Warehouses with fixed chain conveyors still move heavy crates between them by forklift. They need a driverless robot with a chain conveyor on its back that takes a crate from one station, carries it through aisles shared with people on foot, and hands it over at the next. It works indoors on dry concrete with joints and hollows, and it must follow ISO 3691-4 for driverless trucks. There is room in front of every station to turn.

The stations and crates exist and can't be changed. Crates are 1,000 mm long, 680 mm wide and up to 650 mm high, with flat bottoms.

This is a middle-priced product, about 200 a year. The maker is a sheet-metal and welding shop that also does machining and final assembly. It has no budget for press tools or large injection moulds, and a small team assembles with hand tools.

| Need | Target or limit |
|---|---|
| Payload | 800 kg |
| Station's carrying height | 465 mm, within 3 mm |
| Sideways error at handover | 15 mm each way |
| Length x width, without crate | at most 1,500 x 950 mm |
| Turning on the spot | within a 1.8 m circle |
| Mass, empty | at most 400 kg |
| Travel, laden | at least 1.1 m/s; 0.5 m/s² |
| Emergency stop, laden, from full speed | at most 0.7 m |
| Handover of a crate | at most 10 s |
| Hollows in the floor | 10 mm |
| Work on one charge | 8 h |
| Service | battery, fuses and the wheel motors' controllers reached with the conveyor in place |

## Design

**What 800 kg asks for**

I plan on 350 kg for the robot, so 1,150 kg moves. At 0.5 m/s² and 2% rolling resistance, the wheels must push 575 + 226 = 801 N. Dragging the crate at friction 0.2 takes 0.2 x 7.85 kN = 1.57 kN. The other hard cases are an emergency stop, a crate driven into its stop, and a crate half on the front edge during handover.

**Turning in the aisle**

Two drive wheels at one end would leave room for the battery, but the far corners would then sweep a circle of about 2.5 m. I put the wheels in the middle, 736 mm apart, with four casters round them. The farthest corner is then 771 mm from the centre, which gives a 1.54 m circle. Each caster has twin wheels, which roll round the swivel instead of scrubbing.

**Grip, empty and laden**

Six wheels on a rigid frame lose their grip in the first hollow. Sprung drive wheels fail differently: springs set for the 1.7 kN that each tyre needs laden push with 3.4 kN together, which is the whole weight of the empty robot.

So on each side a rocker joins the drive wheel to the rear caster, on a pin 260 mm behind the wheel and 170 mm ahead of the caster's swivel. The tyres carry about three tenths of the weight at any load. Rubber pads stop the rocker at 3.5° each way, or 16 mm at the wheel.

Each pin carries about 3.8 kN. The rocker arm is 12 mm S355 plate. In its own plane 1.7 kN x 260 mm stresses it at the pin to only about 18 MPa; the thickness is for twist, since the wheel stands outside the plate and the caster inside it. A 99 mm hub with two bronze bushes takes that twist.

**Wheel drives and brakes**

| | Needed | Available |
|---|---|---|
| Torque per wheel | 801 N x 0.1 m / 2 = 40 Nm | 54 Nm rated, 150 Nm peak |
| Speed | 1.1 m/s | 3,000 rpm / 25 on a 200 mm wheel = 1.26 m/s |
| Radial load on gearbox | 1.7 kN | 5 kN |

A 750 W motor with a 25:1 right-angle gearbox does this. Turning on the spot is harder: I estimate 0.77 kN at each tyre, or 77 Nm, which is above the rating but within the peak.

The 4 Nm motor brakes give 2 x 4 x 25 / 0.1 = 2.0 kN, or 1.74 m/s². That is 0.45 m from full speed, and about 0.58 m with 0.1 s of delay.

**One open end**

A deck open at both ends would need two moving stops and two transfer rollers. The robot can turn at every station, so one open end is enough. A steel wall closes the rear. Its buffers stand on 58 mm stems, which put the crate's centre 48 mm behind the wheel axis, well ahead of the rocker pins. The pins are the line about which the front would lift.

**The conveyor**

Two strands of 10B duplex chain run 650 mm apart on polyethylene tracks. Each track lies on a 50 x 25 x 3 tube. Over the longest span, 460 mm, half the crate's weight gives 3.92 N/mm x 460² / 8 = 104 Nm, or about 34 MPa. The cross beams bear more: with the whole crate over one pair of posts, and at worst all its weight coming in by the side rails, 3.92 kN x 121 mm = 475 Nm, or about 80 MPa at the bolt holes, a third of S235's yield. Eighteen-tooth sprockets on shafts 412 mm up bring the chains' top to 465 mm.

The pull of 1.57 kN at 45.7 mm is 72 Nm; with the conveyor's own drag I allow 82 Nm. The drive gives 128 Nm rated and 200 Nm peak through a 70:1 gearbox.

Gearbox and motor are 309 mm long. In line with the shaft outside the rail they would reach 684 mm from the middle, where 475 mm is allowed. They therefore lie between the strands and drive the shaft by a short 14-to-14-tooth chain. At the peak it pulls 200 / 0.0357 = 5.6 kN, an eighth of its 44.5 kN strength and within the gearbox's 6.5 kN radial rating.

Jack screws move the idler shaft out by up to 25 mm, which takes up 2% of chain wear.

**The front edge**

A 50 mm roller bridges the gap ahead of the chains. Its top lies 3 mm below them, so a crate from a low station doesn't have to climb it.

Between roller and chains a 6 mm blade rises 50 mm to hold the crate. A crank turns half a revolution to lift it, and a self-locking worm motor holds it without power. If the chains drive 800 kg into it at 0.2 m/s, I estimate 12 kN and 470 MPa in the blade, still to be tested. S355 would yield, so the blade is 450 HB wear steel with rubber pads. Four stays lead the blow into the first cross beam.

Polyethylene strips along the side rails leave 718 mm, or 19 mm a side.

**Made by a sheet-metal shop**

At 200 a year the structure is laser-cut plate, bent sheet and sawn tube, welded. The rockers' bush and gearbox seats are machined after welding. The guides, pan and end panels are folded from 2 to 4 mm sheet; pan and panels go in with 1.5 mm a side, closed by shims.

The orange shells are ABS sheet bent hot over forms, and the top cover is vacuum formed; neither needs an injection mould. Wheel cores are sand cast and turned, and the TPU tread is injected round them in a small mould. Motors, gearboxes, casters, chains, bearings, battery and most electronics are bought.

**People on the same floor**

A safety scanner and a rubber safety edge guard each end, and two stop buttons stand diagonally on the guides. Neither scanner sees someone close beside the wheels, though in a turn on the spot the corners swing 342 mm beyond the sides. Before release, safety sensors must be added that watch both sides and stop the turn; their reach and their inputs on the safety controller have to be worked out. The model still lacks these sensors. The safety controller cuts the torque of all three drives and the current to the brakes, the contactors and the stop motor; without current the brakes close. A key switch releases the wheel brakes for pushing.

**Assembly, cables and service**

The base is finished first: casters, rockers with their drives, electrics, battery, shells. The deck is built aside, lowered onto four posts and held by four M12 bolts. Hand tools do for the screws, but the deck weighs over 100 kg and needs a hoist; its lifting points aren't in the model yet. All cables to it rise through a 64 mm hole in the top cover and another in the belly pan to one plug, mated from above. The wheel motors' cables have slack loops for the rocker's travel.

Fuses, contactors and the wheel motors' servo drives lie under a 260 x 350 mm hatch, reached through the deck once its cover and pan lid are off. The battery slides out to the rear after the rear shell, charge plug and sensor bracket. Rockers and top cover do need the deck lifted.

**Check against the brief**

| Target | Verdict |
|---|---|
| 800 kg | the sums above hold; blow on the stop and rocker weld to be tested |
| 465 mm height | 465 mm unladen; sag under 800 kg to be tested |
| 15 mm sideways | met, 19 mm |
| 1,500 x 950 mm | met, 1,334 x 858 mm over roller, rear screw heads and bumpers |
| 1.8 m circle | met, 1.54 m |
| 400 kg | about 350 kg estimated; to be weighed |
| 1.1 m/s, 0.5 m/s² | met, 1.26 m/s and 40 of 54 Nm |
| Stop in 0.7 m | about 0.6 m by sum; to be tested |
| Handover in 10 s | 1 s for the stop and 1,228 mm at 0.198 m/s: 7.2 s, if the station runs as fast; the stations' speed to be checked |
| 10 mm hollows | to be tested: the rocker turns only 1.7° of 3.5°, but a front caster over a hollow can hang free and take load off one tyre, whose remaining grip must be calculated first |
| 8 h | not shown: 2.76 kWh allows 345 W on average, and steady laden travel takes 285 W at the tyres before losses and electronics; the buyer's duty cycle must be asked for and the energy worked out, then to be tested |
| Service | met: battery out to the rear, fuses and wheel drives through the hatch, all with the deck in place |
| ISO 3691-4 | not met until sensors watch both sides in a turn; the rest to be assessed |
| Cost | not costed |

**Weak spots still open**

- Braking needs a dry floor. Tail first, the casters trail the other way and the tyres' share falls to about a quarter; at friction 0.7 they start to slide at about 1.7 m/s².
- A crate 15 mm off centre has one edge over the middle of a strand, so docking must stay accurate.
- There is no docking latch or front foot. Half a crate on the roller tips with about 1.0 kNm against 1.35 kNm from the robot's weight. The whole crate on it would tip the robot, so handover at a station 3 mm low must be tested. By sum it doesn't come to that: until the crate's tail leaves the chains, they and the station hold it clear of the roller. Its centre is then 359 mm past the roller, which bears at most 500 / 859 of the crate, or 1.2 kNm. The 1.35 kNm rests on an estimated mass; if the weighed robot falls short, it needs a latch or foot before release.
- A crate only 680 mm long against the buffers has its centre 52 mm ahead of the pins. The load sensors can't tell a crate's length, so with any crate aboard the controller must hold acceleration and the motors' braking to the brakes' rate, 1.74 m/s²; this limit has yet to be set.
- The weld between rocker arm and caster shoe needs a fatigue test.

design.py (build123d, millimetres) builds the pieces and their assembly, and ends with product, the parts list, where each made piece names the folder of its shop programs. Its other words: bodies: what moves as one, the first standing still; joins: how the copies of a body hold; joints: a tree, each at 0 in the pose drawn; stops: copies that meet at the end of a range; loops: pins that close a linkage; couples: gears, screws, belts and cables; rolls: how it runs on the floor; cables: drawn only; order: each copy with the way it comes from, and how far; show: about six seconds of the product at work; along: threaded on before the wire is fixed; carries: the load of its use; yearly: how many are made in a year; spec: the ratings, loads, sizes and flows of such a product; drives: what moves each axis; tools: tool points with their payload. Part 1 of 5:

FILE: design.py
"""Warehouse AMR with a two-strand chain conveyor deck, 800 kg payload.

The open end of the deck is the front and points to -x; the robot's left is -y.
"""

import math
from functools import cache

from build123d import *


UP, DOWN, FRONT, REAR, LEFT, RIGHT = (0, 0, 1), (0, 0, -1), (-1, 0, 0), (1, 0, 0), (0, -1, 0), (0, 1, 0)
SIDES = (-1, 1)  # left and right, or front and rear
STANDING = (Align.CENTER, Align.CENTER, Align.MIN)
HANGING = (Align.CENTER, Align.CENTER, Align.MAX)

# Metric screws
PITCH = {3: 0.5, 4: 0.7, 5: 0.8, 6: 1, 8: 1.25, 10: 1.5, 12: 1.75}
CLEAR = {3: 3.4, 4: 4.5, 5: 5.5, 6: 6.6, 8: 9, 10: 11, 12: 13.5}
KEY_AF = {3: 2.5, 4: 3, 5: 4, 6: 5, 8: 6, 10: 8, 12: 10}
CAP_HEAD = {3: 5.5, 4: 7, 5: 8.5, 6: 10, 8: 13, 10: 16, 12: 18}
BUTTON_HEAD = {4: 7.6, 5: 9.5, 6: 10.5, 8: 14}
SUNK_HEAD = 2.24  # ISO 10642, times the thread
NUT_AF = {3: 5.5, 4: 7, 6: 10, 8: 13, 10: 16, 12: 18}
NUT_H = {6: 5.2, 8: 6.8, 10: 8.4}
WASHER, LARGE_WASHER = {10: (10.5, 20, 2)}, {4: (4.3, 12, 1), 5: (5.3, 15, 1.2)}  # ISO 7089 and 7093: bore, outside, thickness
OVERSIZE = 2  # of screw holes in the plastic skin, which grows with heat under screws set to 1 Nm
CLINCH = {4: (5.4, 7.9), 5: (6.4, 8.7)}  # hole, body

# Sheet and plate
EDGE_BREAK = 0.4  # chamfer on the cut edges that a hand meets

# Plan of the base: bowed ends, faceted corners
HALF_WIDTH = 415
PLAN_TIP, PLAN_SHOULDER, PLAN_SIDE = (620, 0), (553, 305), (425, HALF_WIDTH)
BOW_R, BLEND_R = 1100, 100

# Base frame
FLOOR_GAP, PLATE_T = 25, 10
PLATE_TOP = FLOOR_GAP + PLATE_T
RIB_T, RIB_H = 8, 50
LONG_RIB_Y, LONG_RIB_L, CROSS_RIB_X, SIDE_RIB_X, SIDE_RIB_L = 185, 690, 146, -296, 200
WHEEL_NOTCH_W, WHEEL_NOTCH_Y = 228, 300
SKIRT_T, SKIRT_INSET, SKIRT_TOP, SKIRT_END = 4, 4, 96, 124  # wall and top edge

# Shells and top cover; lengths named ALONG run round the plan from the middle of an end
SHELL_T, SHELL_BOTTOM, SHELL_TOP, SHELL_SEAM = 4, 79, 232, 1
ARCH_R = 122
SCAN_Z, SLOT_H, SLOT_ALONG = 167, 18, 462
SCAN_WINDOW_W, SCAN_WINDOW_H = 90, 40
PORT_W, PORT_H, PORT_Z = 60, 22, 108
LINER_T, LINER_START, LINER_ANGLE, LINER_L = 3, (525, 48), 15, 343
FACET_ALONG = 389
LENS_L, LENS_H, LENS_T, LENS_Z = 170, 20, 6, 78
LAMP_L, LAMP_H = 84, 10
SHELL_SCREW_Z, SHELL_SCREW_ALONG = 88, (256, 580, 745)
BUMPER_H, BUMPER_W, BUMPER_Z, BUMPER_ALONG = 38, 18, 46, 552
BUMPER_LEAD_ALONG = 530
ANTENNA, ANTENNA_X, ANTENNA_Z = (80, 20, 3), -260, 218  # behind the plastic shell
PANEL_HOLE, SWITCH_Z, SWITCH_PITCH = 22.3, 194, 42  # IEC 60947-5-1 22 mm panel hole
SWITCH_PANEL_Y, SWITCH_PANEL_L, SWITCH_PANEL_TOP, SWITCH_PANEL_T, SWITCH_PANEL_RIM = 385, 240, 228, 4, 24  # behind the right wheel
SWITCH_WINDOW, SWITCH_WINDOW_R = (212, 40), 10
COVER_TOP, COVER_RIM_R, COVER_RIM_W = 268, 90, 72
COVER_T = 2.9  # a 3 mm sheet, thinned by forming
HARNESS_AT, HARNESS_HOLE = (-290, 0), 64  # passes the deck plug
RISERS = {"power": (9, 10, 0), "supply": (5, -8, 10), "bus": (5, -8, -10), "safety": (7, 2, 14)}  # its cables: diameter and place
HATCH, HATCH_R, HATCH_LAP, HATCH_T, HATCH_HOLES = (260, 350), 12, 20, 3, (220, 370)  # service opening over the switchgear
HATCH_INSERT, HATCH_ROOM = (6, 10, 2), 10  # shank, flange and its thickness; room round the lid in the belly pan

# Casters, their seats and the deck posts
CASTER_X, CASTER_Y, CASTER_H, CASTER_TRAIL, CASTER_WELL = 430, 250, 122, 35, 200
CASTER_WHEEL_D, CASTER_WHEEL_W, CASTER_CROWN, CASTER_TRACK = 100, 30, 2, 48  # twin wheels roll round the swivel instead of scrubbing
CASTER_PLATE, CASTER_HOLES = (110, 135, 8), (80, 105)  # standard caster plate
SEAT_T, SEAT_R, SEAT_SPAN, SEAT_LEG = 8, 10, 204, 50
POST_W, POST_WALL, POST_CAP_W, POST_CAP_T = 50, 4, 44, 12
TAB_L, TAB_W, TAB_T, TAB_HOLE = 34, 30, 6, 22

# Drive wheels
WHEEL_D, WHEEL_W, WHEEL_Y, TREAD_T = 200, 60, 368, 8
AXLE_Z = WHEEL_D / 2
CORE_D, RIM_T, DISC_Z, DISC_T, HUB_D, HUB_FACE = WHEEL_D - 2 * TREAD_T, 13, -14, 12, 80, -22
HUB_PILOT, HUB_PILOT_L, HUB_RECESS, HUB_PCD, HUB_DOWEL = 63, 5, 31.5, 50, 6  # ISO 9409-1-50-7-M6 flange
HUB_DOWEL_L, HUB_DOWEL_OUT, HUB_RELIEF = 16, 6, (30, 2)
RIM_GROOVES, RIM_GROOVE_W, RIM_GROOVE_DEPTH = (8, -8), 6, 2  # key the tread to the core
LIGHTENING_D, LIGHTENING_PCD, CAST_DRAFT, CAST_FILLET = 25, 120, 2, 4
RING_D, RING_BORE, RING_T = 188, 124, 10
RING_PCD, RING_THREAD, HUB_CAP_T, HUB_PILLAR = 172, 12, 3, 35
HOUSE_T, HOUSE_SPAN, HOUSE_TOP, HOUSE_R, HOUSE_Y, HOUSE_W, HOUSE_FOOT, HOUSE_HOLES = 2, 232, 220, 112, 371, 68, 24, (260, 40)

# Suspension: on each side a rocker shares its pivot's load between the drive wheel and the rear caster, so that the tyres
# carry three tenths of the weight, empty or laden, and all six wheels stay on an uneven floor. The pivots are the frame's rear
# tipping line: they lie well behind the middle of a load that stands against the buffers
PIVOT_X, PIVOT_Z, PIVOT_D, PIVOT_FLOAT = 260, 112, 25, 0.5
ROCKER_T, ROCKER_FACE, ROCKER_R = 12, -48, 68  # its face from the wheel's middle
ROCKER_BOTTOM, ROCKER_TOP, ROCKER_KNEE, ROCKER_HEEL, ROCKER_SHOULDER, ROCKER_TAIL = 46, 160, 350, 385, 390, 446
ROCKER_HUB_D, ROCKER_HUB_L = 50, 99
PIVOT_BUSH_D, PIVOT_BUSH_L, PIVOT_FLANGE, PIVOT_FLANGE_T = 32, 25, 39, 3.5  # ISO 2795 flanged bush
SHOE_T, SHOE_TOE, SHOE_TOE_W = 12, 300, 24
CHEEK_T, CHEEK_FOOT, CHEEK_HEAD, CHEEK_TOP = 12, 104, 64, 146
PIN_KEEPER, PIN_KEEPER_HOLES, PIN_NOTCH, PIN_NOTCH_PLAY, PIN_END = (60, 20, 6), 40, 4, 0.2, 4
PAD, PAD_CORNER, PAD_REACH = (30, 20, 6), 3, 80

# Servo motor (80 mm flange, 70 pilot, 19 shaft, holes on 90) and gearboxes
MOTOR_W, MOTOR_PILOT, MOTOR_SHAFT, MOTOR_PCD, MOTOR_FLANGE_T = 80, 70, 19, 90, 10
STATOR_L, BRAKE_L, ENCODER_L, MOTOR_TILT = 105, 32, 22, 15
MOTOR_POWER_SOCKET, MOTOR_BRAKE_SOCKET, MOTOR_SIGNAL_SOCKETS = (52, 0, -88), (45, 0, -121), ((42, -9, -148), (42, 9, -148))
WHEEL_RATIO, ANGLE_BOX_D, ANGLE_BOX_FLANGE, ANGLE_BOX_PCD, ANGLE_BOX_DROP, ANGLE_BOX_NECK = 25, 90, 118, 104, 80, 85
CONVEYOR_RATIO, INLINE_BOX_D, INLINE_BOX_L, INLINE_BOX_PILOT, INLINE_BOX_PCD, INLINE_SHAFT = 70, 120, 150, 90, 108, 32

# Battery and base electrics
BATTERY, BATTERY_X = (310, 300, 160), 307  # slides out to the rear, with the rear shell, the charge plug and the sensor bracket off
BATTERY_TONGUE, BATTERY_EAR, BATTERY_PLUG, BATTERY_PLUG_Z = (12, 100, 8), (30, 30, 4), (12, 24, 44), 115
CHARGE_PLUG, CHARGE_PLUG_IN, CHARGE_PLUG_AT, CHARGE_POLES = (16, 36, 48), 18, (133, 111), 16  # beside the sensor bracket, where a hand reaches it
CHARGE_PLUG_GRIP = 0.05  # its plastic shell is a tight push fit in the socket
BAY_TUBE, BAY_RAIL_Y, BAY_W = (60, 30, 4), 110, 320
BAY_Z = PLATE_TOP + BAY_TUBE[1]
FLOOR_EYE_D, EYE_BRACKET_T, EYE_BRACKET_H, EYE_BRACKET_SPAN, EYE_BRACKET_W = 70, 2, 76, 104, 60
EYE_BRACKET_HOLES, FLOOR_EYE_HOLES = (130, 36), 30
SERVO_DRIVE, SERVO_DRIVE_HOLES, SERVO_DRIVE_Y = (170, 90, 40), (156, 60), 130
SWITCHGEAR_X, SWITCHGEAR_Y, SWITCHGEAR_HOLES, BRANCH_Y, RELAY_X = 106, 42, 60, 57, 114
UNIT_FOOT_T = 3
TRAY, TRAY_X, TRAY_HOLES, MOUNT_H = (310, 270, 6), -316, (280, 240), 15
TRAY_TOP = PLATE_TOP + MOUNT_H + TRAY[2]
UNIT_HOLES = (118, 70)
COMPUTER_AT, CONVERTER_AT, SAFETY_AT, BOARD_AT = (-78, -56), (-78, 56), (76, 56), (76, -56)  # on the tray
BOARD, BOARD_CORNER, BOARD_HOLES, BOARD_LIFT = (120, 90, 1.6), 3, (110, 80), 10
SCANNER, SCANNER_PLANE, SCANNER_BASE, SCANNER_HOOD = (103, 107, 80), 50.5, 37, 90
SCANNER_X, SCANNER_BACK, SCANNER_HOLES, SCANNER_HOLE_Z = 537, 484, 44, 32
SENSOR_BRACKET_T, SENSOR_BRACKET_W, SENSOR_BRACKET_X, SENSOR_BRACKET_LIP, SENSOR_FOOT_X, SENSOR_FOOT_HOLES = 3, 150, 574, 134, 527, 126
SENSOR_WINDOW, SENSOR_WINDOW_Z = (62, 42), 103  # 9 mm or more from the charge terminals
PORT_BLOCK, PORT_HOLES, STUD_PITCH, STUD_HOLE, STUD_D, STUD_HEAD_T, STUD_L = (90, 20, 12), 76, 30, 6.1, 16, 6, 26
LUG_T, LUG_DROP, LUG_L = 1.2, 13, 14

# Deck, outside
DECK_HALF, GUIDE_T, GUIDE_BOTTOM, GUIDE_TOP, GUIDE_RISE, GUIDE_RISE_L = 650, 2, 305, 580, 18, 130
LIGHT_X, LIGHT_Z, LIGHT_L, LIGHT_H = 45, 376, 520, 16
STOP_BUTTON_X, GUIDE_MIDDLE_Y = 480, 394
GUIDE_SCREWS, GUIDE_PEGS, GUIDE_PEG_Y, GUIDE_PEG_SLOT = (-600, -200, 200, 600), (-440, 0, 440), 397, (16, 11)
GUIDE_GAP, GUIDE_LIP, GUIDE_SWING = 3, 28, 8  # room under the rail, the lower flange, and the tilt at which a guide unhooks
RAIL_Y = 371
RAIL_T, RAIL_HALF, RAIL_FLANGE = 4, 646, 36
PANEL_BOTTOM, FRONT_PANEL_TOP = 322, 400
FRONT_PANEL_T, REAR_WALL_T, PANEL_FLANGE, PANEL_SCREW_X = 2, 4, 34, 628
FRONT_PANEL_SCREWS, REAR_PANEL_SCREWS = (342, 380), (342, 450, 555)
PANEL_SHIM = (20, 5.5, 1.5)  # size, slot, thickness: pan and end panels go in with this gap a side, and are shimmed at each screw
FRONT_LEDGE, REAR_LEDGE, BUFFER_Y, BUFFER_D, BUFFER_L, BUFFER_STEM = 14, 36, 300, 40, 40, 58
STRIP_Z, STRIP_H = 503, 45
STRIP_T, STRIP_END, STRIP_PITCH, STRIP_LEAD_IN = 12, 610, 280, 60
PHOTO_EYE_X, PHOTO_EYE_Z = (-610, 515), 548
DECK_COVER_W, DECK_COVER_Z, NOSE_X, NOSE_TIP, NOSE_ANGLE = 550, 458, -576, -602, 42
DECK_COVER_T, DECK_COVER_END = 2, 643
LIP_X, LIP_Y, LIP_Z = -470, 297, 443  # the cover's lips reach the chain tracks
GUARD, GUARD_Z, GUARD_WINDOW = (148, 94, 4), 438.5, (100, 40)  # closes the gaps round each sprocket
GUARD_EDGE, GUARD_GAP, GUARD_RELIEF = 7, 2, 24  # from the side rail, from the chain rail, and the room for the sprocket's hub
PILLAR_Y, NOSE_PILLAR_X, PILLAR_STUD = 130, -564, 6
ROLLER_X, ROLLER_Z, ROLLER_D, ROLLER_L, ROLLER_CAP_T = -655, 437, 50, 680, 5  # its top lies 3 below the chains
ROLLER_WALL, ROLLER_AXLE, ROLLER_SHIM, ARM_T = 2, 15, 1.5, 6
ROLLER_FLOAT = 0.5  # at each end, so that the screws clamp the axle and not the bearings
LOAD, LOAD_X = (1000, 680, 655), 40

# Deck, inside
BEAM_W, BEAM_H, BEAM_WALL, BEAM_Z, BEAM_ACCESS = 60, 40, 4, 378, 22
BEAM_X = (-CASTER_X, -200, PIVOT_X, 360)
CHAIN_Y, SHAFT_Z, DRIVE_X, CHAIN_RUN = 325, 412, 565, 68
CHAIN = dict(pitch=15.875, roller=10.16, inside=9.65, plate=14.7, plate_t=1.7)  # ISO 606 10B-2
CHAIN_ROWS = 16.6
SPROCKET_TEETH, PRIMARY_TEETH, PRIMARY_RUN, PRIMARY_Y, PRIMARY_ANGLE = 18, 14, 7, 250, 16  # the primary chain stays under the deck cover
IDLER_X = DRIVE_X - CHAIN_RUN * CHAIN["pitch"]
SHAFT_D, SHAFT_PLAY, SHAFT_L, SHAFT_HOLE = 35, 0.04, 820, 44  # the rails' holes pass a shaft with its keys
SLIP, PIN_TIGHT, TIGHT_IN_IRON, TIGHT_IN_PLASTIC = 0.02, 0.03, 0.015, 0.08  # play of a slip fit, interference of press fits
KEY, SMALL_KEY = (10, 8, 5), (6, 6, 3.5)  # DIN 6885: width, height, depth in the shaft
SPROCKET_KEY_L, PRIMARY_KEY_L, SMALL_KEY_L, KEY_SETBACK, MOTOR_KEY_Z = 40, 50, 20, 2, 22
SPROCKET_L, SPROCKET_HUB, SPROCKET_ROW_T, SPROCKET_NECK, SPROCKET_MIDDLE = 61, 54, 9, 72, 37
PRIMARY_L, PRIMARY_HUB = 56, 52
ROLLER_BEARING, STOP_BEARING = (15, 32, 9, 20.4), (8, 19, 6, 11.5)  # 6002 and 698: bore, outside, width, inner ring
HOUSING, HOUSING_BOLTS, HOUSING_BOSS, INSERT_D, INSERT_Z = (122, 90, 13), 100, (80, 26), 46, (4.5, 36.5)  # flange bearing unit SBLF 207
INSERT_SCREW_Z, INSERT_SCREW_ANGLE = 31, 60
PRIMARY_TAKE_UP, TAKE_UP = (-2, 6), (-25, 3)  # along x: the drive shaft tightens the primary chain, the idler the long ones
JACK_LUG_T, JACK_GAP, JACK_Y, JACK_L = 12, 5, 9, 60
NUT_PLATE_T, NUT_PLATE_W, NUT_PLATE_EAR = 10, 64, 30
CHAIN_RAIL_W, CHAIN_RAIL_H, CHAIN_RAIL_WALL, CHAIN_RAIL_L = 50, 25, 3, 966
TRACK_L, TRACK_W, TRACK_BASE, TRACK_H, TRACK_RIDGE, TRACK_PITCH, TRACK_HOLES = 980, 67, 6.5, 9.6, 8.8, 290, 37
TRACK_RAMP_L, TRACK_RAMP, TRACK_TAPER = 32, 8, 6  # lead-in at each end: its length, the angle of the top and of the ridges' flanks
RETURN_TRACK, RETURN_PITCH, RETURN_LEAD_IN, RETURN_PILLAR = (900, 40, 8), 240, 60, 40  # carries the slack strand
MOTOR_PLATE_Y, MOTOR_PLATE_T, MOTOR_PLATE_R, MOTOR_PLATE_JAW = 218, 10, 68, 16
MEMBER_X, MEMBER_T, MEMBER_R, MEMBER_TOP, MEMBER_FLANGE = -604, 6, 8, 424, 62
BLADE_T, BLADE_W, BLADE_BOTTOM, BLADE_TOP, STOP_STROKE = 6, 520, 312, 450, 50
CRANK_Z, CRANK_T, CRANK_GAP, CRANK_HUB, CRANK_PIN, STOP_SHAFT = 360, 10, 2, 26, 10, 8
STOP_BOX, STOP_BOX_OFFSET, STOP_BOX_HOLES, STOP_MOTOR_D, STOP_MOTOR_L, STOP_MOTOR_PILOT = (58, 40, 36), 9, (42, 28), 31, 57, 18
BUSH_Y, BUSH_Z, BUSH_D, BUSH_L, STOP_SHIM, SLOT_PLAY = 170, (379, 411), 26, 13.7, (8.1, 11, 0.5), 0.4  # the shims leave room for the blade's plate as rolled
BLADE_X = MEMBER_X - BUSH_L - STOP_SHIM[2]
KEEPER, KEEPER_PLATE = (40, 56, 8), (30, 56, 10)
STAY_T, STAY_GAP, STAY_BOTTOM, STAY_TOE = 8, 34, 338, 16  # a pair of stays behind each pair of guide rollers
STOP_PAD, STOP_PAD_PITCH, STOP_PAD_Z = (36, 20, 12), 76, 427  # rubber buffers on the blade, one to each side of a slot
LIMIT_Y, LIMIT_Z, LIMIT_GAP, FLAG_W, FLAG_H = -80, (348, 348 + STOP_STROKE), 1.5, 24, 10
PAN_Z, PAN_T, PAN_FLANGE, PAN_SCREWS = 308, 2, 33, (-460, 0, 460)
PAN_FRONT, PAN_LIP, PAN_KINK, PAN_RISE = -538, 20, 578, 9
PAN_LID, PAN_LID_HOLES = (334, 450), (280, 430)  # passes between the cross beams
DECK_DRIVE_AT, DECK_BOARD_AT, CONNECTOR_AT = (-315, -170), (-315, 215), (-320, 110)  # between the first two cross beams
CONNECTOR, CONNECTOR_HOLES = (120, 56, 30), 134
PLUG_X, PLUG_D, PLUG_L, PLUG_NOSE_D, PLUG_NOSE_L, PLUG_KEY, PLUG_PLAY = 30, 48, 40, 40, 16, 4, 0.2
RAIL_GROMMET_X, RAIL_GROMMET_Z, RAIL_GROMMET_HOLE = BEAM_X[1], 339, 24  # the cables pass under the return tracks


# ---------------------------------------------------------------- helpers

def at(x, y, z, way=UP, across=None):
    """A place whose z points along way."""
    return Location(Plane((x, y, z), x_dir=across, z_dir=way))


def corners(length, width, centre=(0, 0)):
    return [(centre[0] + i * length / 2, centre[1] + j * width / 2) for i in SIDES for j in SIDES]


def pair(pitch, centre=(0, 0)):
    return [(centre[0], centre[1] + j * pitch / 2) for j in SIDES]


def polar(radius, angle):
    return radius * math.cos(math.radians(angle)), radius * math.sin(math.radians(angle))


def bolt_circle(pcd, count, start=0):
    return [polar(pcd / 2, start + 360 * k / count) for k in range(count)]


def level(points, z, way=UP, frame=Location()):
    """Places at one height, in a frame."""
    return [frame * at(x, y, z, way) for x, y in points]


def circles(d, points):
    """Takes round holes out of the open sketch."""
    with Locations(*points):
        Circle(d / 2, mode=Mode.SUBTRACT)


def holes(d, depth, places):
    with Locations(*places):
        Cylinder(d / 2, depth, align=HANGING, mode=Mode.SUBTRACT)


def tapped(d, depth, places):
    """Blind threads, with the core hole three pitches deeper."""
    holes(d, depth, places)
    holes(round(d - PITCH[d] + 0.01, 1), depth + 3 * PITCH[d], places)


def countersunk(d, depth, places):
    head = SUNK_HEAD * d
    holes(CLEAR[d], depth, places)
    with Locations(*places):
        Cone(0, head / 2, head / 2, align=HANGING, mode=Mode.SUBTRACT)


def disc(d, z0, z1, mode=Mode.ADD, centre=(0, 0)):
    with Locations((*centre, z0)):
        Cylinder(d / 2, z1 - z0, align=STANDING, mode=mode)


def block(x0, x1, y0, y1, z0, z1, mode=Mode.ADD):
    with Locations(((x0 + x1) / 2, (y0 + y1) / 2, (z0 + z1) / 2)):
        Box(abs(x1 - x0), abs(y1 - y0), abs(z1 - z0), mode=mode)


def sockets(d, height, places):
    """Round keyed sockets of a bought unit, with their mouths at the places."""
    with Locations(*places):
        Cylinder(d / 2, height, align=HANGING)


def turned(profile):
    """Revolves (radius, z) points about z."""
    with BuildSketch(Plane.XZ) as section:
        Polygon(*profile, align=None)
    revolve(section.sketch, Axis.Z)


def folded(points, t, r):
    """Section of a bent strip: the points lie on one face, the metal to their left; r is the inside radius, or one for each bend."""
    points = [Vector(*p) for p in points]
    ways = [(b - a).normalized() for a, b in zip(points, points[1:])]
    lefts = [Vector(-w.Y, w.X) for w in ways]
    mitres = [lefts[0], *[(a + b) / (1 + a.dot(b)) for a, b in zip(lefts, lefts[1:])], lefts[-1]]
    others = [p + m * t for p, m in zip(points, mitres)]
    with BuildSketch() as section:
        Polygon(*points, *others[::-1], align=None)
        for k, (a, b) in enumerate(zip(ways, ways[1:]), 1):
            inner, outer = (others[k], points[k]) if a.cross(b).Z > 0 else (points[k], others[k])
            radius = r[k - 1] if isinstance(r, tuple) else r
            fillet(section.vertices().sort_by_distance(inner)[0], radius)
            fillet(section.vertices().sort_by_distance(outer)[0], radius + t)
    return section.sketch


def hat(span, height, length, t, r):
    """Section of a hat bracket that stands on y = 0; span and height are inside."""
    half = [(span / 2, height), (span / 2, 0), (length / 2, 0)]
    return folded([(-x, y) for x, y in half[::-1]] + half, t, r)


def flange(corner, out, up, length, leg, t):
    """Folds a flange up from a sheet. corner: the middle of its outer edge, were it sharp; out: away from the sheet."""
    section = folded([(-2 * t - 1, 0), (0, 0), (0, leg)], t, t)
    extrude(Plane(corner, x_dir=out, z_dir=Vector(out).cross(Vector(up))) * section, length / 2, both=True)


def plan(inset=0):
    """Outline of the base, seen from above."""
    half = [PLAN_TIP, PLAN_SHOULDER, PLAN_SIDE, (-PLAN_SIDE[0], PLAN_SIDE[1]), (-PLAN_SHOULDER[0], PLAN_SHOULDER[1])]
    with BuildSketch() as outline:
        Polygon(*half, *[(-x, -y) for x, y in half], align=None)
        fillet([v for v in outline.vertices() if abs(v.Y) > 1], BLEND_R)
        fillet([v for v in outline.vertices() if abs(v.Y) < 1], BOW_R)
        if inset:
            offset(amount=-inset)
    return outline.sketch


RIM = plan().wire()
RIM_TIP = RIM.param_at_point(RIM.closest_points((*PLAN_TIP, 0))[0])
RIM_SENSE = math.copysign(1, RIM.tangent_at(RIM_TIP).Y)


def station(along, z, inset=0):
    """A place on the wall of the rear half, facing out, so far round from the middle of the end."""
    u = (RIM_TIP + RIM_SENSE * along / RIM.length) % 1
    way = RIM.tangent_at(u) * RIM_SENSE
    out = Vector(way.Y, -way.X)
    return Location(Plane(RIM.position_at(u) - out * inset + Vector(0, 0, z), x_dir=way, z_dir=out))


def band(outside, inside, along0, along1):
    """The stretch of wall between two insets and two stations, with square ends."""
    steps = [along0 + (along1 - along0) * k / 16 for k in range(17)]
    with BuildSketch() as stretch:
        Polygon(*[station(s, 0, -40).position for s in steps], *[station(s, 0, 40).position for s in steps[::-1]], align=None)
        add(plan(outside), mode=Mode.INTERSECT)
        add(plan(inside), mode=Mode.SUBTRACT)
    return stretch.sketch


def pitch_radius(chain, teeth):
    return chain["pitch"] / 2 / math.sin(math.pi / teeth)


def tip_radius(chain, teeth):
    return round(pitch_radius(chain, teeth) + 0.2 * chain["pitch"])


def chain_centres(chain, big, small, run):
    """Distance between two sprockets when each straight of the chain is run pitches long."""
    (x0, y0), (x1, y1) = (polar(pitch_radius(chain, z), 180 * (z // 2) / z) for z in (big, small))
    return math.sqrt((run * chain["pitch"]) ** 2 - (y0 - y1) ** 2) - x0 - x1


def chain_pins(chain, big, small, run):
    """Pin centres of an endless chain: the big sprocket at the origin, the small one out along +x."""
    apart = chain_centres(chain, big, small, run)
    first = [Vector(polar(pitch_radius(chain, big), 180 + 360 * (k - big // 2 / 2) / big)) for k in range(big // 2 + 1)]
    second = [Vector(polar(pitch_radius(chain, small), 360 * (k - small // 2 / 2) / small)) + Vector(apart, 0) for k in range(small // 2 + 1)]
    straight = lambda a, b: [a + (b - a) * k / run for k in range(1, run)]
    return first + straight(first[-1], second[0]) + second + straight(second[-1], first[0])


def tooth_outline(chain, teeth):
    """Sprocket outline with a roller seat on +x, between the least and the greatest gap of ISO 606; it runs on past the tips."""
    d, top, pin = chain["roller"], tip_radius(chain, teeth) + 0.3, Vector(pitch_radius(chain, teeth), 0)
    seat, flank = 0.505 * d + 0.035 * d ** (1 / 3), d * (0.06 * (teeth + 2) + 0.004 * (teeth**2 + 180))
    way = Vector(polar(1, 180 - (135 - 90 / teeth) / 2))
    foot, centre = pin + way * seat, pin + way * (seat + flank)
    tip = centre.normalized().rotate(Axis.Z, -math.degrees(math.acos((top**2 + centre.length**2 - flank**2) / (2 * top * centre.length)))) * top
    with BuildSketch() as outline:
        with BuildLine():
            for k in range(teeth):
                turn = lambda p, side=1, step=0: Vector(p.X, side * p.Y).rotate(Axis.Z, 360 * (k + step) / teeth)
                RadiusArc(turn(tip, -1), turn(foot, -1), -flank)
                RadiusArc(turn(foot, -1), turn(foot), seat)
                RadiusArc(turn(foot), turn(tip), -flank)
                RadiusArc(turn(tip), turn(tip, -1, 1), -top)
        make_face()
    return outline.sketch


def tooth_side(chain, teeth, z, inward):
    """The side relief of a row of teeth, from its face at z to the tips."""
    tip = tip_radius(chain, teeth)
    return [(tip - round(0.4 * chain["pitch"]), z), (tip, z + inward * round(0.11 * chain["pitch"], 1))]


def key_top(bore, key):
    return bore / 2 - key[2] + key[1]


def keyed_bore(bore, key, length, hub, screw, screw_z):
    """Keyway on +x, with a set screw over the key."""
    block(0, key_top(bore, key) + 0.3, -key[0] / 2, key[0] / 2, 0, length, Mode.SUBTRACT)
    holes(screw, hub / 2, [at(hub / 2, 0, screw_z, REAR)])


def bore_profile(bore, length):
    """The inside of a hub, top to bottom, with a lead-in at each end."""
    r = (bore + SLIP) / 2
    return [(r + 0.5, length), (r, length - 0.5), (r, 0.5), (r + 0.5, 0)]


def key_seat(bore, key, length, z):
    """Closed keyway on +x of a shaft, centred at z."""
    with BuildSketch(Plane.YZ.offset(bore / 2 - key[2])) as seat:
        with Locations((0, z)):
            SlotOverall(length, key[0], rotation=90)
    extrude(seat.sketch, key[1], mode=Mode.SUBTRACT)


# ---------------------------------------------------------------- worked-out places

ENDS = [Rot(0, 0, 180), Rot(0, 0, 0)]  # front and rear, for pieces that are drawn at the rear
CASTERS = corners(2 * CASTER_X, 2 * CASTER_Y)
POSTS = CASTERS[:2] + pair(2 * CASTER_Y, (PIVOT_X, 0))
SEAT_TOP = CASTER_H + SEAT_T
POST_TOP = BEAM_Z - POST_CAP_T
COVER_SCREWS = [(x + POST_W / 2 + TAB_HOLE, y) for x, y in POSTS]
ROCKER_Y = WHEEL_Y + ROCKER_FACE + ROCKER_T / 2
ROCKER_HUB_Y = CASTER_Y + POST_W / 2 + PIVOT_FLOAT + PIVOT_FLANGE_T + ROCKER_HUB_L / 2
CHEEK_Y = ROCKER_HUB_Y + ROCKER_HUB_L / 2 + PIVOT_FLANGE_T + PIVOT_FLOAT + CHEEK_T  # its outer face
PIN_SPAN = (CASTER_Y - POST_W / 2 - PIN_END - CHEEK_Y, PIN_KEEPER[2] + PIN_END)  # from that face
KEEPER_RISE = PIVOT_D / 2 - PIN_NOTCH + PIN_NOTCH_PLAY + PIN_KEEPER[1] / 2
PIN_KEEPER_SCREWS = [(side * PIN_KEEPER_HOLES / 2, KEEPER_RISE) for side in SIDES]
PAD_DROP = PIVOT_Z - PLATE_TOP - PAD[2]
ROCK = round(math.degrees(math.acos((PIVOT_Z - ROCKER_BOTTOM) / math.hypot(PAD_REACH, PAD_DROP)) - math.atan2(PAD_REACH, PAD_DROP)), 2)  # to each pad: 16 mm at the wheel
HOUSE_SCREWS = [p for c in pair(2 * HOUSE_Y) for p in corners(*HOUSE_HOLES, c)]
BAY_RAIL_L = BATTERY[0] + BATTERY_EAR[0]
BATTERY_EARS = pair(2 * BAY_RAIL_Y, ((BATTERY[0] + BATTERY_EAR[0]) / 2, 0))
MOUNTS = corners(*TRAY_HOLES, (TRAY_X, 0))
SERVO_DRIVES = pair(2 * SERVO_DRIVE_Y)
SERVO_DRIVE_SCREWS = [p for c in SERVO_DRIVES for p in corners(*SERVO_DRIVE_HOLES, c)]
SWITCHGEAR = corners(2 * SWITCHGEAR_X, 2 * SWITCHGEAR_Y)  # two contactors, main fuse, terminal block
RELAYS = corners(2 * RELAY_X, 2 * SERVO_DRIVE_Y)  # brake relay, precharge relay, brake chopper, battery socket
SWITCHGEAR_SCREWS = [p for c in SWITCHGEAR + RELAYS for p in pair(SWITCHGEAR_HOLES, c)] + corners(SWITCHGEAR_HOLES, 2 * BRANCH_Y)
SENSOR_BRACKET_SCREWS = corners(2 * SENSOR_FOOT_X, SENSOR_FOOT_HOLES)
UNIT_SCREWS = [p for c in (COMPUTER_AT, CONVERTER_AT, SAFETY_AT) for p in corners(*UNIT_HOLES, c)]
SHELL_SCREWS = [station(side * s, SHELL_SCREW_Z) for side in SIDES for s in SHELL_SCREW_ALONG]
SWITCHES = [at(PIVOT_X + k * SWITCH_PITCH, SWITCH_PANEL_Y + SWITCH_PANEL_T, SWITCH_Z, RIGHT, REAR) for k in range(-2, 3)]  # isolator, start, sounder, brake release, rescue socket
PORT_FACE = at(SENSOR_BRACKET_X, 0, PORT_Z, REAR, RIGHT)
MOTOR_HOLES = bolt_circle(MOTOR_PCD, 4, 45)
ANGLE_BOX_HOLES = bolt_circle(ANGLE_BOX_PCD, 6, 30)
INLINE_BOX_HOLES, MOTOR_PLATE_HOLES = bolt_circle(INLINE_BOX_PCD, 4), bolt_circle(INLINE_BOX_PCD, 4, PRIMARY_ANGLE)
HOUSING_HOLES = [(side * HOUSING_BOLTS / 2, 0) for side in SIDES]
STOP_MOTOR_HOLES = corners(*STOP_BOX_HOLES, (STOP_BOX_OFFSET, 0))
HUB_TOP, HUB_END = DISC_Z + DISC_T, HUB_FACE - HUB_PILOT_L
HUB_DOWEL_AT, *HUB_HOLES = bolt_circle(HUB_PCD, 8)
RING_HOLES, LIGHTENING_HOLES = bolt_circle(RING_PCD, 6, 30), bolt_circle(LIGHTENING_PCD, 6)
ROCKER_HOLES = bolt_circle(ANGLE_BOX_PCD, 6, 30 - MOTOR_TILT)

BEAM_TOP = BEAM_Z + BEAM_H
RAIL_OUT = RAIL_Y + RAIL_T
BUFFER_X = DECK_HALF - REAR_WALL_T - BUFFER_STEM - BUFFER_L  # their faces
PANEL_Y = RAIL_Y - PANEL_SHIM[2]
RAIL_BOTTOM, RAIL_TOP = GUIDE_BOTTOM + GUIDE_T + GUIDE_GAP, GUIDE_TOP - GUIDE_T
CARRY_Z = SHAFT_Z + pitch_radius(CHAIN, SPROCKET_TEETH) + CHAIN["plate"] / 2
CHAIN_MIDDLE_X = (DRIVE_X + IDLER_X) / 2
PRIMARY_WAY = Vector(-1, 0, 0).rotate(Axis.Y, -PRIMARY_ANGLE)
PINION_AT = Vector(DRIVE_X, 0, SHAFT_Z) + PRIMARY_WAY * chain_centres(CHAIN, PRIMARY_TEETH, PRIMARY_TEETH, PRIMARY_RUN)
SPROCKET_Y = CHAIN_Y - SPROCKET_MIDDLE
TEETH_W = CHAIN_ROWS + SPROCKET_ROW_T
PRIMARY_SCREW_Z = (TEETH_W + PRIMARY_L) / 2
PINION_Y, SHAFT_WHEEL_Y = (PRIMARY_Y + side * TEETH_W / 2 for side in SIDES)  # the pinion's hub points outward, the wheel's inward
SHAFT_ENDS = [(x, side) for x in (DRIVE_X, IDLER_X) for side in SIDES]
RETURN_SCREWS = [(RETURN_PITCH * (k - 1.5), CHAIN_ROWS / 2) for k in range(4)]  # under a row of rollers, where no plate runs
RETURN_PILLARS = [(CHAIN_MIDDLE_X + x, side * (CHAIN_Y + y)) for side in SIDES for x, y in RETURN_SCREWS]
CONNECTOR_SCREWS = [(side * CONNECTOR_HOLES / 2, 0) for side in SIDES]
PAN_NUTS = (corners(*SERVO_DRIVE_HOLES[::-1], DECK_DRIVE_AT) + [(CONNECTOR_AT[0] + x, CONNECTOR_AT[1] + y) for x, y in CONNECTOR_SCREWS]
            + RETURN_PILLARS + corners(*PAN_LID_HOLES))
TRACK_SCREWS = [p for k in range(4) for p in pair(TRACK_HOLES, (TRACK_PITCH * (k - 1.5), 0))]
STRIP_MIDDLE_X = (STRIP_END - RAIL_HALF) / 2
STRIP_SCREWS = [STRIP_PITCH * k for k in range(-2, 3)]
PANEL_SCREWS = [(-PANEL_SCREW_X, z) for z in FRONT_PANEL_SCREWS] + [(PANEL_SCREW_X, z) for z in REAR_PANEL_SCREWS]
PAN_SCREW_Z = PAN_Z + PAN_FLANGE - 10
BEAM_PILLARS = [(x, y) for x in BEAM_X for _, y in pair(2 * PILLAR_Y)]
NOSE_PILLARS = pair(2 * PILLAR_Y, (NOSE_PILLAR_X, 0))
BUSHES = [(side * BUSH_Y, z) for side in SIDES for z in BUSH_Z]
KEEPER_HOLES = pair(BUSH_Z[1] - BUSH_Z[0])
STAYS = [y for side in SIDES for _, y in pair(STAY_GAP + STAY_T, (0, side * BUSH_Y))]
STOP_PADS = [y for side in SIDES for _, y in pair(STOP_PAD_PITCH, (0, side * BUSH_Y))]
CRANK_R = STOP_STROKE / 2
CRANK_Y = -CRANK_R / 2  # so that the pin strays equally to both sides of the blade's middle
ARM_Y = ROLLER_L / 2 + ROLLER_SHIM + ROLLER_FLOAT


# ---------------------------------------------------------------- base frame

def make_base_plate():
    with BuildPart() as plate:
        with BuildSketch():
            add(plan(SKIRT_INSET))
            with Locations(*pair(2 * (WHEEL_NOTCH_Y + WHEEL_D / 2))):
                RectangleRounded(WHEEL_NOTCH_W, WHEEL_D, 12, mode=Mode.SUBTRACT)
            circles(CASTER_WELL, CASTERS)
            circles(FLOOR_EYE_D, [(0, 0)])
            circles(6, MOUNTS)
            circles(5, SWITCHGEAR_SCREWS + HOUSE_SCREWS + corners(*EYE_BRACKET_HOLES))
            circles(4, SERVO_DRIVE_SCREWS)
        extrude(amount=PLATE_T)
    return plate.part


def rib(length, sniped=()):
    """A rib standing on z = 0; the named ends are cut back on top."""
    with BuildPart() as bar:
        with BuildSketch(Plane.XZ) as side:
            Rectangle(length, RIB_H, align=(Align.CENTER, Align.MIN))
            for end in sniped:
                chamfer(side.vertices().sort_by_distance((end * length / 2, RIB_H))[0], 25)
        extrude(amount=RIB_T / 2, both=True)
    return bar.part


def make_long_rib():
    return rib(LONG_RIB_L, SIDES)


def make_cross_rib():
    """The rear one's slot takes the battery's tongue."""
    _, width, t = BATTERY_TONGUE
    with BuildPart() as bar:
        add(rib(2 * LONG_RIB_Y - RIB_T))
        with Locations((0, 0, BAY_Z - PLATE_TOP + t / 2)):
            Box(width + 1, RIB_T, t + 1, mode=Mode.SUBTRACT)
    return bar.part


def make_side_rib():
    return rib(SIDE_RIB_L, [1])


def make_skirt():
    with BuildPart() as skirt:
        with BuildSketch(Plane.XY.offset(PLATE_TOP)):
            add(plan(SKIRT_INSET))
            add(plan(SKIRT_INSET + SKIRT_T), mode=Mode.SUBTRACT)
        extrude(amount=SKIRT_TOP - PLATE_TOP)
        split(bisect_by=Plane.YZ.offset(SKIRT_END))
        holes(4, 10, SHELL_SCREWS)
        holes(8, 10, [station(BUMPER_LEAD_ALONG, BUMPER_Z)])
        with Locations(*[station(side * FACET_ALONG, LENS_Z) for side in SIDES]):
            Box(LAMP_L - 8, LAMP_H, 20, mode=Mode.SUBTRACT)
    return skirt.part


def make_rear_skirt():
    """Cut down to the battery's rails; the slit under the shell lets air into the bay."""
    with BuildPart() as skirt:
        add(make_skirt())
        extrude(Plane.XY.offset(BAY_Z) * band(0, 2 * SKIRT_INSET + SKIRT_T, -BAY_W / 2, BAY_W / 2), SKIRT_TOP, dir=UP, mode=Mode.SUBTRACT)
    return skirt.part


def make_caster_seat():
    """Bridge over a front caster's well."""
    half, top, (length, width, _) = SEAT_SPAN / 2, CASTER_H - PLATE_TOP, CASTER_PLATE
    quarter = [(length / 2, width / 2), (SEAT_LEG / 2, half - SEAT_R - 2), (SEAT_LEG / 2, half + 2 * SEAT_T)]
    edge = [(x, -y) for x, y in quarter[::-1]] + quarter
    with BuildPart() as seat:
        extrude(Plane.YZ * folded([(-half, 0), (-half, top), (half, top), (half, 0)], SEAT_T, SEAT_R), length / 2, both=True)
        with BuildSketch():
            Polygon(*edge, *[(-x, -y) for x, y in edge], align=None)
        extrude(amount=SEAT_TOP, mode=Mode.INTERSECT)
        holes(8, SEAT_T, level(corners(*CASTER_HOLES), SEAT_TOP - PLATE_TOP))
    return seat.part


def box_tube(width, height, wall, length):
    """Cold-formed hollow section along z, about its middle."""
    with BuildPart() as tube:
        with BuildSketch():
            RectangleRounded(width, height, 1.5 * wall)
            RectangleRounded(width - 2 * wall, height - 2 * wall, 0.5 * wall, mode=Mode.SUBTRACT)
        extrude(amount=length / 2, both=True)
    return tube.part


def make_deck_post():
    return box_tube(POST_W, POST_W, POST_WALL, POST_TOP - SEAT_TOP)


def make_pivot_post():
    """Carries the deck straight down to a rocker's pin."""
    with BuildPart() as post:
        add(box_tube(POST_W, POST_W, POST_WALL, POST_TOP - PLATE_TOP))
        holes(PIVOT_D + SLIP, POST_W, [at(0, POST_W / 2, PIVOT_Z - (POST_TOP + PLATE_TOP) / 2, RIGHT)])
    return post.part


def make_pivot_cheek():
    """Drawn about the pin, from its outer face."""
    low, high = PLATE_TOP - PIVOT_Z, CHEEK_TOP - PIVOT_Z
    with BuildPart() as cheek:
        with BuildSketch() as outline:
            Polygon((-CHEEK_FOOT / 2, low), (CHEEK_FOOT / 2, low), (CHEEK_HEAD / 2, high), (-CHEEK_HEAD / 2, high), align=None)
            fillet(outline.vertices().group_by(Axis.Y)[-1], 8)
            circles(PIVOT_D + SLIP, [(0, 0)])
            circles(6, PIN_KEEPER_SCREWS)
        extrude(amount=-CHEEK_T)
    return cheek.part


def make_switch_panel():
    """Stands on the right pivot cheek, behind a window in the rear shell, so that the shell carries no wire. Its rims close the gap to the shell."""
    t, half, top = SWITCH_PANEL_T, SWITCH_PANEL_L / 2, SWITCH_PANEL_TOP - 2 * SWITCH_PANEL_T
    with BuildPart() as panel:
        block(PIVOT_X - half + 2 * t, PIVOT_X + half - 2 * t, SWITCH_PANEL_Y, SWITCH_PANEL_Y + t, CHEEK_TOP, top)
        flange((PIVOT_X, SWITCH_PANEL_Y, SWITCH_PANEL_TOP), UP, RIGHT, 2 * (half - 2 * t), SWITCH_PANEL_RIM, t)
        for end in SIDES:
            flange((PIVOT_X + end * half, SWITCH_PANEL_Y, (CHEEK_TOP + top - 1) / 2), (end, 0, 0), RIGHT, top - 1 - CHEEK_TOP, SWITCH_PANEL_RIM, t)
        holes(PANEL_HOLE, t, SWITCHES)
    return panel.part


def bay_tube(length, screw, places):
    """Lies along x, with tapped holes on top."""
    width, height, wall = BAY_TUBE
    with BuildPart() as tube:
        add(box_tube(height, width, wall, length), rotation=(0, 90, 0))
        holes(screw, wall, level(places, height / 2))
    return tube.part


def make_battery_rail():
    return bay_tube(BAY_RAIL_L, 6, [((BAY_RAIL_L - BATTERY_EAR[0]) / 2, 0)])


def make_sensor_seat():
    return bay_tube(SENSOR_BRACKET_W, 5, [(side * SENSOR_FOOT_HOLES / 2, 0) for side in SIDES])


def make_post_cap():
    with BuildPart() as cap:
        with BuildSketch():
            RectangleRounded(POST_CAP_W, POST_CAP_W, 3)
            circles(12, [(0, 0)])
        extrude(amount=POST_CAP_T)
    return cap.part


def make_cover_tab():
    with BuildPart() as tab:
        with BuildSketch() as outline:
            Rectangle(TAB_L, TAB_W, align=(Align.MIN, Align.CENTER))
            fillet(outline.vertices().group_by(Axis.X)[-1], 8)
            circles(5, [(TAB_HOLE, 0)])
        extrude(amount=-TAB_T)
    return tab.part


# ---------------------------------------------------------------- suspension and wheels

def make_rocker_arm():
    """Drawn about the wheel's axis; its tail passes over the rear caster's swing."""
    side = [(0, ROCKER_BOTTOM), (ROCKER_KNEE, ROCKER_BOTTOM), (ROCKER_HEEL, CASTER_H), (ROCKER_TAIL, CASTER_H), (ROCKER_TAIL, CASTER_H + SHOE_T),
            (ROCKER_SHOULDER, ROCKER_TOP), (0, AXLE_Z + ROCKER_R)]
    side = [(x, z - AXLE_Z) for x, z in side]
    with BuildPart() as arm:
        with BuildSketch() as outline:
            Polygon(*side, align=None)
            Circle(ROCKER_R)
            fillet([outline.vertices().sort_by_distance(side[k])[0] for k in (0, 1, 2, 5)], 16)
            circles(ANGLE_BOX_D + SLIP, [(0, 0)])
            circles(CLEAR[6], ROCKER_HOLES)
            circles(ROCKER_HUB_D + 0.2, [(PIVOT_X, PIVOT_Z - AXLE_Z)])
        extrude(amount=ROCKER_T / 2, both=True)
    return arm.part


def rocker_hub_profile():
    """The chamfers of one end, outside and inside, each from the face."""
    r, bore, end = ROCKER_HUB_D / 2, (PIVOT_BUSH_D - PIN_TIGHT) / 2, ROCKER_HUB_L / 2
    return [(r - 1, end), (r, end - 1)], [(bore + 1, end), (bore, end - 1)]


def make_rocker_hub():
    outside, inside = rocker_hub_profile()
    half = outside[::-1] + inside
    with BuildPart() as hub:
        turned(half + [(r, -z) for r, z in half[::-1]])
    return hub.part


def make_caster_shoe():
    """Drawn about the rear caster's swivel; its long edge is welded to the rocker arm."""
    edge, toe, half = WHEEL_Y + ROCKER_FACE - CASTER_Y, SHOE_TOE - CASTER_X, CASTER_PLATE[0] / 2
    with BuildPart() as shoe:
        with BuildSketch() as outline:
            Polygon((toe, edge), (toe, edge - SHOE_TOE_W), (-half, -edge), (half, -edge), (half, edge), align=None)
            fillet([v for v in outline.vertices() if v.X > 0 or v.Y < edge - 1], 10)
            circles(8, corners(*CASTER_HOLES))
        extrude(amount=SHOE_T / 2, both=True)
    return shoe.part

def make_pivot_pin():
    """z = 0 is the cheek's outer face; the keeper lies in the notch, and holds the pin endwise and against turning."""
    with BuildPart() as pin:
        disc(PIVOT_D, *PIN_SPAN)
        chamfer(pin.edges().filter_by(GeomType.CIRCLE), 1)
        block(PIVOT_D / 2 - PIN_NOTCH, PIVOT_D, -PIVOT_D, PIVOT_D, 0, PIN_KEEPER[2] + PIN_NOTCH_PLAY, Mode.SUBTRACT)
    return pin.part


def make_pin_keeper():
    """Drawn about the pin."""
    with BuildPart() as keeper:
        with BuildSketch():
            with Locations((0, KEEPER_RISE)):
                RectangleRounded(PIN_KEEPER[0], PIN_KEEPER[1], 3)
            circles(CLEAR[6], PIN_KEEPER_SCREWS)
        extrude(amount=PIN_KEEPER[2])
    return keeper.part


def rubber_pad(length, width, t):
    with BuildPart() as pad:
        with BuildSketch():
            RectangleRounded(length, width, PAD_CORNER)
        extrude(amount=t)
    return pad.part


def make_travel_pad():
    return rubber_pad(*PAD)


def make_wheel_house():
    """Keeps what the tyre throws off out of the electrics."""
    t = HOUSE_T
    with BuildPart() as house:
        extrude(Plane.XZ * hat(HOUSE_SPAN, HOUSE_TOP - PLATE_TOP, HOUSE_SPAN + 2 * HOUSE_FOOT, t, (t, HOUSE_R, HOUSE_R, t)), HOUSE_W / 2, both=True)
        holes(CLEAR[5], t, level(corners(*HOUSE_HOLES), t))
    return house.part


def core_wells():
    """The cast faces of the wheel core: outer and inner well, as (radius, z)."""
    lean, half, rim, hub = math.tan(math.radians(CAST_DRAFT)), WHEEL_W / 2, CORE_D / 2 - RIM_T, HUB_D / 2
    outer = [(rim, half), (rim - (half - HUB_TOP) * lean, HUB_TOP)]
    inner = [(hub, HUB_END), (hub + (DISC_Z - HUB_END) * lean, DISC_Z), (rim - (DISC_Z + half) * lean, DISC_Z), (rim, -half)]
    return outer, inner


def core_bore():
    """The recess that centres the wheel on the gearbox's flange."""
    bore = (HUB_PILOT + SLIP) / 2
    return [(bore + 1, HUB_END), (bore, HUB_END + 1), (bore, HUB_FACE), (HUB_RELIEF[0] / 2, HUB_FACE)]


def rim_keys():
    """What the tread fills of the rim's grooves."""
    with BuildPart() as rings:
        for z in RIM_GROOVES:
            disc(CORE_D + TREAD_T, z - RIM_GROOVE_W / 2, z + RIM_GROOVE_W / 2)
        Cylinder(CORE_D / 2 - RIM_GROOVE_DEPTH, WHEEL_W, mode=Mode.SUBTRACT)
    return rings.part


def make_wheel_core():
    half = WHEEL_W / 2
    outer, inner = core_wells()
    with BuildPart() as core:
        with BuildSketch(Plane.XZ) as section:
            Polygon(*inner, (CORE_D / 2, -half), (CORE_D / 2, half), *outer, (0, HUB_TOP), (0, HUB_FACE), *core_bore()[::-1], align=None)
            fillet([section.vertices().sort_by_distance(p)[0] for p in (outer[1], inner[1], inner[2])], CAST_FILLET)
        revolve(axis=Axis.Z)
        disc(HUB_RELIEF[0], HUB_FACE, HUB_FACE + HUB_RELIEF[1], Mode.SUBTRACT)
        add(rim_keys(), mode=Mode.SUBTRACT)
        holes(LIGHTENING_D, DISC_T, level(LIGHTENING_HOLES, HUB_TOP))
        holes(CLEAR[6], HUB_TOP - HUB_FACE, level(HUB_HOLES, HUB_TOP))
        holes(HUB_DOWEL - TIGHT_IN_IRON, HUB_TOP - HUB_FACE, level([HUB_DOWEL_AT], HUB_TOP))
        holes(6, HUB_TOP - HUB_FACE, [at(0, 0, HUB_TOP)])
        tapped(4, RING_THREAD, level(RING_HOLES, half))
    return core.part


def make_tyre():
    with BuildPart() as tyre:
        disc(WHEEL_D, -WHEEL_W / 2, WHEEL_W / 2)
        fillet(tyre.edges().filter_by(GeomType.CIRCLE), 4)
        disc(CORE_D, -WHEEL_W / 2, WHEEL_W / 2, Mode.SUBTRACT)
        add(rim_keys())
    return tyre.part


def wheel_cover_profile():
    """Outside and inside, each from the face that shows."""
    outside, inside = RING_D / 2, RING_BORE / 2
    return [(outside - 2, RING_T), (outside, RING_T - 2), (outside, 0)], [(inside + 4, RING_T), (inside, RING_T - 4), (inside, 0)]


def make_wheel_cover():
    outside, inside = wheel_cover_profile()
    with BuildPart() as ring:
        turned(outside[::-1] + inside)
        countersunk(4, RING_T, level(RING_HOLES, RING_T))
    return ring.part


def make_hub_cap():
    with BuildPart() as cap:
        disc(RING_BORE - 1, 0, HUB_CAP_T)
        disc(CLEAR[6], 0, HUB_CAP_T, Mode.SUBTRACT)
    return cap.part


# ---------------------------------------------------------------- skin of the base

def shell(window):
    """Half of the orange wall, from one wheel arch round the end to the other."""
    with BuildPart() as wall:
        with BuildSketch(Plane.XY.offset(SHELL_BOTTOM)):
            add(plan())
            add(plan(SHELL_T), mode=Mode.SUBTRACT)
        extrude(amount=SHELL_TOP - SHELL_BOTTOM)
        split(bisect_by=Plane.YZ.offset(SHELL_SEAM))
        with BuildSketch(Plane.XZ):
            with Locations((0, 0)):
                SlotCenterToCenter(2 * AXLE_Z, 2 * ARCH_R, rotation=90)
        extrude(amount=HALF_WIDTH, both=True, mode=Mode.SUBTRACT)
        openings = [(0, 2 * SLOT_ALONG, SCAN_Z, SLOT_H), (0, SCAN_WINDOW_W, SCAN_Z, SCAN_WINDOW_H), (0, PORT_W, PORT_Z, PORT_H)]
        openings += [(side * FACET_ALONG, LENS_L + 1, LENS_Z, LENS_H) for side in SIDES]
        for along, length, z, height in openings:
            extrude(Plane.XY.offset(z) * band(-2, SHELL_T + 2, along - length / 2, along + length / 2), height / 2, dir=UP, both=True, mode=Mode.SUBTRACT)
        holes(4 + OVERSIZE, SHELL_T, SHELL_SCREWS)
        if window:
            with BuildSketch(Plane.XZ.offset(-HALF_WIDTH)):
                with Locations((PIVOT_X, SWITCH_Z)):
                    RectangleRounded(*SWITCH_WINDOW, SWITCH_WINDOW_R)
            extrude(amount=SHELL_T, mode=Mode.SUBTRACT)
    return wall.part


def make_front_shell():
    return shell(window=False)


def make_rear_shell():
    return shell(window=True)


def make_slot_liner():
    """Floor, back and roof of the scanner's groove, which runs out at the corner."""
    half, reach = SLOT_H / 2 + LINER_T, 100
    across = Plane(LINER_START, x_dir=polar(1, LINER_ANGLE), z_dir=polar(1, LINER_ANGLE - 90))
    with BuildPart() as liner:
        extrude(across * folded([(reach, half), (-LINER_T, half), (-LINER_T, -half), (reach, -half)], LINER_T, LINER_T), LINER_L, dir=-across.z_dir)
        extrude(plan(SHELL_T), SLOT_H, both=True, mode=Mode.INTERSECT)
    return liner.part


def make_headlight_lens():
    with BuildPart() as lens:
        extrude(band(SKIRT_INSET - LENS_T, SKIRT_INSET, FACET_ALONG - LENS_L / 2, FACET_ALONG + LENS_L / 2), LENS_H / 2, both=True)
    return lens.part


def cover_dome(wall=0):
    """The top cover's outside, or with a wall the room under it; it runs on below the trim line."""
    with BuildPart() as dome:
        extrude(Plane.XY.offset(COVER_TOP - wall) * plan(COVER_RIM_W - COVER_RIM_R + wall), COVER_RIM_R + 10, dir=DOWN)
        fillet(dome.edges().group_by(Axis.Z)[-1], COVER_RIM_R - wall)
    return dome.part


def make_top_cover():
    with BuildPart() as cover:
        add(cover_dome())
        add(cover_dome(COVER_T), mode=Mode.SUBTRACT)
        split(bisect_by=Plane.XY.offset(SHELL_TOP + SHELL_SEAM / 2))
        with BuildSketch(Plane.XY.offset(COVER_TOP)):
            with Locations(*POSTS):
                RectangleRounded(POST_W + 4, POST_W + 4, 6)
            with Locations(HARNESS_AT):
                Circle(HARNESS_HOLE / 2)
            RectangleRounded(*HATCH, HATCH_R)
        extrude(amount=-COVER_T, mode=Mode.SUBTRACT)
        holes(5 + OVERSIZE, COVER_T, level(COVER_SCREWS, COVER_TOP))
        holes(HATCH_INSERT[0], COVER_T, level(corners(*HATCH_HOLES), COVER_TOP))
    return cover.part


def make_hatch_lid():
    """Lifts out through the belly pan once the deck cover and the pan's lid are off; fuses, contactors and wheel drives lie straight below it."""
    with BuildPart() as lid:
        with BuildSketch():
            RectangleRounded(*[size + 2 * HATCH_LAP for size in HATCH], HATCH_R)
            circles(CLEAR[4], corners(*HATCH_HOLES))
        extrude(amount=HATCH_T)
    return lid.part
